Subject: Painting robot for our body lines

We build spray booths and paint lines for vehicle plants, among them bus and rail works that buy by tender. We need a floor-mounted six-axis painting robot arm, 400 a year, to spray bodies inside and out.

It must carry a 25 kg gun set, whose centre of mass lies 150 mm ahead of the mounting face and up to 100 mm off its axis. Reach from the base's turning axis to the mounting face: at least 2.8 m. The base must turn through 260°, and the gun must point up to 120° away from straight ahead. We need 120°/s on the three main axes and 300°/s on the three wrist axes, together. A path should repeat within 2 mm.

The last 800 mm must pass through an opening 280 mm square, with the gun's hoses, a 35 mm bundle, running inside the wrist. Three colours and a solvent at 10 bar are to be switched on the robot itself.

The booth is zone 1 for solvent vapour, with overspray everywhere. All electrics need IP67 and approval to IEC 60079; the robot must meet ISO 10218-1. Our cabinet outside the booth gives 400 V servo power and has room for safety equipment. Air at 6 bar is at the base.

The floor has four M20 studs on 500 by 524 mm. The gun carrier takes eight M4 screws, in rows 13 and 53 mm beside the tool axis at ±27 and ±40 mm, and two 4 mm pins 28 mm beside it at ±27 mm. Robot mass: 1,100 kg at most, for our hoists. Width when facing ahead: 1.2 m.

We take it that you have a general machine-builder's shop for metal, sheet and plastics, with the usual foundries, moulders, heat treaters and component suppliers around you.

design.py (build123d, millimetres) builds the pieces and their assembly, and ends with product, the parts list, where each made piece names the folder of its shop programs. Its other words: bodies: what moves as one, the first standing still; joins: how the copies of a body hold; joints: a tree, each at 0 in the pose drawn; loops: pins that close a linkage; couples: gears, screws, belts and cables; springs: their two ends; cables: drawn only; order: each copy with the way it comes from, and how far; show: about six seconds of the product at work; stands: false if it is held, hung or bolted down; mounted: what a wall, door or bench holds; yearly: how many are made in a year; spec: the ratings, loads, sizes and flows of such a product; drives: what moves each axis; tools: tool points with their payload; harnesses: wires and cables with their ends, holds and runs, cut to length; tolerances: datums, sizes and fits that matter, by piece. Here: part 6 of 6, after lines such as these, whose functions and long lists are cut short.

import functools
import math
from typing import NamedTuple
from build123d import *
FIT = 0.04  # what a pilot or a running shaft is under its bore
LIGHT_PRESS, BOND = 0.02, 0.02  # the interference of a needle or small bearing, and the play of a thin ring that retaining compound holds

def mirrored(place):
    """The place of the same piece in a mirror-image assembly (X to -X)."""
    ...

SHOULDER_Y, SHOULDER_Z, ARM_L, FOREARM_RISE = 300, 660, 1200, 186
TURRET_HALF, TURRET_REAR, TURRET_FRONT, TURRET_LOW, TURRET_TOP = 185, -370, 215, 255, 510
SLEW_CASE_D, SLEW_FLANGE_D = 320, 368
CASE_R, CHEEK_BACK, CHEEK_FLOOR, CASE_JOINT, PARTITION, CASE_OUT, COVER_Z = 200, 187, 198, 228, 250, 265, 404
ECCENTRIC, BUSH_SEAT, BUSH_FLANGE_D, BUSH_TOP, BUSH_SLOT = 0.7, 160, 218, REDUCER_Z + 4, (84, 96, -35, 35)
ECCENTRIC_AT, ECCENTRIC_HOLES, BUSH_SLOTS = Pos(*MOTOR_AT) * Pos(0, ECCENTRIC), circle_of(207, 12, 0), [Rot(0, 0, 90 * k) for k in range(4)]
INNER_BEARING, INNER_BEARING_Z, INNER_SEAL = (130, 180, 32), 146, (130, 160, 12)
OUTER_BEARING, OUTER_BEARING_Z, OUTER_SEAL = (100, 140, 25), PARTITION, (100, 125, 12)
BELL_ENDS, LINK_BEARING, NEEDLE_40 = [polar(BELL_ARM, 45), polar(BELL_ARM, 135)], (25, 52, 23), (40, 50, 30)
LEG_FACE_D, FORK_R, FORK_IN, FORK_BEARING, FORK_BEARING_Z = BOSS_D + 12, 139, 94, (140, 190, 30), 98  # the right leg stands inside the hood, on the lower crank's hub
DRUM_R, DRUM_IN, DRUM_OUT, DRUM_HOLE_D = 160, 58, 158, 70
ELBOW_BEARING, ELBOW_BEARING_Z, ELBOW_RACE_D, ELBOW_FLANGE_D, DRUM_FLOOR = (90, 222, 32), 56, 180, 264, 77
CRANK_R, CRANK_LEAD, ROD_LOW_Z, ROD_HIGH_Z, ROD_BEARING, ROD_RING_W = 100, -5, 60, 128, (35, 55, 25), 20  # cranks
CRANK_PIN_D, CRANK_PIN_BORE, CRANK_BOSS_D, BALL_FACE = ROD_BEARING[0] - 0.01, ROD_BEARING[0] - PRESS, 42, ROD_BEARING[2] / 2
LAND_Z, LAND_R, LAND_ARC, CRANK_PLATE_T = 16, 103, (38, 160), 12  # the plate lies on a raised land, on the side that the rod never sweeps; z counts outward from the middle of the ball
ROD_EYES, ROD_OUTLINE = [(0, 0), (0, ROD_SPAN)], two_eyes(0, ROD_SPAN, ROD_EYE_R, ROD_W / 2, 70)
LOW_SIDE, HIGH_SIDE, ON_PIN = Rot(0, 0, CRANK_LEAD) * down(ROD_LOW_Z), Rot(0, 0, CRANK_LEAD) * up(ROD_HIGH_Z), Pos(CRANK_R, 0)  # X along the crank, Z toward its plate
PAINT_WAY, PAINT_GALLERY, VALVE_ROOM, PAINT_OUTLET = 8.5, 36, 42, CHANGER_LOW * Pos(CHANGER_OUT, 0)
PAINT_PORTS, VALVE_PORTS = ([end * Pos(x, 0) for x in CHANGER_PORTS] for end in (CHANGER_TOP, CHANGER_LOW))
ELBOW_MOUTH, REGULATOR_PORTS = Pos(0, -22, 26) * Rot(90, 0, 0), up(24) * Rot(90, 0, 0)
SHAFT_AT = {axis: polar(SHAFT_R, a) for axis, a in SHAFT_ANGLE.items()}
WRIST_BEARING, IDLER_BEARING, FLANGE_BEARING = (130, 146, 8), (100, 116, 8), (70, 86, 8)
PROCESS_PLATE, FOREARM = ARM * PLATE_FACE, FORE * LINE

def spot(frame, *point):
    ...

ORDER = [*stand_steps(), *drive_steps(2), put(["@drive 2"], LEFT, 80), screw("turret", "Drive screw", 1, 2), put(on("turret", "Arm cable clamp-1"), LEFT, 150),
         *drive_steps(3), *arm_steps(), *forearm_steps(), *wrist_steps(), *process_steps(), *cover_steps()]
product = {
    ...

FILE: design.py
    "tolerances": {name: {"features": [{"at": at, "size": band} for at in seats]} for names, band, *seats in (
        (["Turret"], "H8", [SLEW_CASE_D / 2, 0, TURRET_LOW + 5]),
        (["Left cheek", "Right cheek"], "JS8", [0, INNER_BEARING[1] / 2, INNER_BEARING_Z + 10]),
        *(([f"{side} drive housing"], "JS8", [0, OUTER_BEARING[1] / 2, OUTER_BEARING_Z + 10], spot(bush, 0, 0, PARTITION + 5)) for side, bush in (("Left", mirrored(ECCENTRIC_AT)), ("Right", ECCENTRIC_AT))),
        (["Eccentric bush"], "h7", [(BUSH_SEAT - FIT) / 2, 0, PARTITION + 5]),
        (["Vertical arm"], "JS8", [0, FORK_BEARING[1] / 2, FORK_BEARING_Z + 10], [0, ARM_L + ELBOW_BEARING[1] / 2, DRUM_IN + 10]),
        (["Left bell crank", "Right bell crank"], "JS6", [0, (NEEDLE_40[1] - LIGHT_PRESS) / 2, 10]),
        (["Lower crank"], "JS7", spot(LOW_SIDE * ON_PIN, 0, 0, -22)), (["Upper crank"], "JS7", spot(HIGH_SIDE * ON_PIN, 0, 0, -22)), (["Crank plate"], "H7", [CRANK_R, 0, LAND_Z + 6]),
        (["Crank pin"], "js5", [CRANK_PIN_D / 2, 0, 0]), (["Elbow rod"], "JS7", *([*eye, 0] for eye in ROD_EYES)),
        (["Wrist flange"], "JS8", [0, WRIST_BEARING[1] / 2, -92], *([*at, -110] for at in SHAFT_AT.values()))) for name in names}
    | {"together": [*(["Main shaft", name] for name in ("Lower crank", "Vertical arm", "Shoulder balancer crank", "Elbow balancer crank")), ["Crank plate", "Lower crank"], ["Crank plate", "Upper crank"]]},
    "order": ORDER,
    "show": [
        {"move": {"axis 1": 35, "axis 2": -25, "axis 3": 50, "axis 4": 60, "axis 5": -30}, "seconds": 1.3},
        {"move": {"axis 1": -35, "axis 4": -120, "axis 6": 240}, "seconds": 1.6},
        {"move": {"axis 2": -40, "axis 3": 45, "axis 5": 50}, "seconds": 0.7},
        {"move": {"axis 1": 35, "axis 4": 60, "axis 6": -240}, "seconds": 1.6},
        {"move": {f"axis {axis}": 0 for axis in range(1, 7)}, "seconds": 1.3}],
    "spec": {"grams": 1090000, "volts": 400, "ip": 67,  # the wrist, which holds no electrics, is IP54
             "flows": [{"of": liquid, "bar": 10, "in": spot(PROCESS_PLATE * PAINT_PORTS[k] * ELBOW_MOUTH, 0, 0, -3), "out": spot(PROCESS_PLATE * PAINT_OUTLET, 0, 0, 20), "bore": 2} for liquid, k in (("paint", 0), ("solvent", 3))]},
}
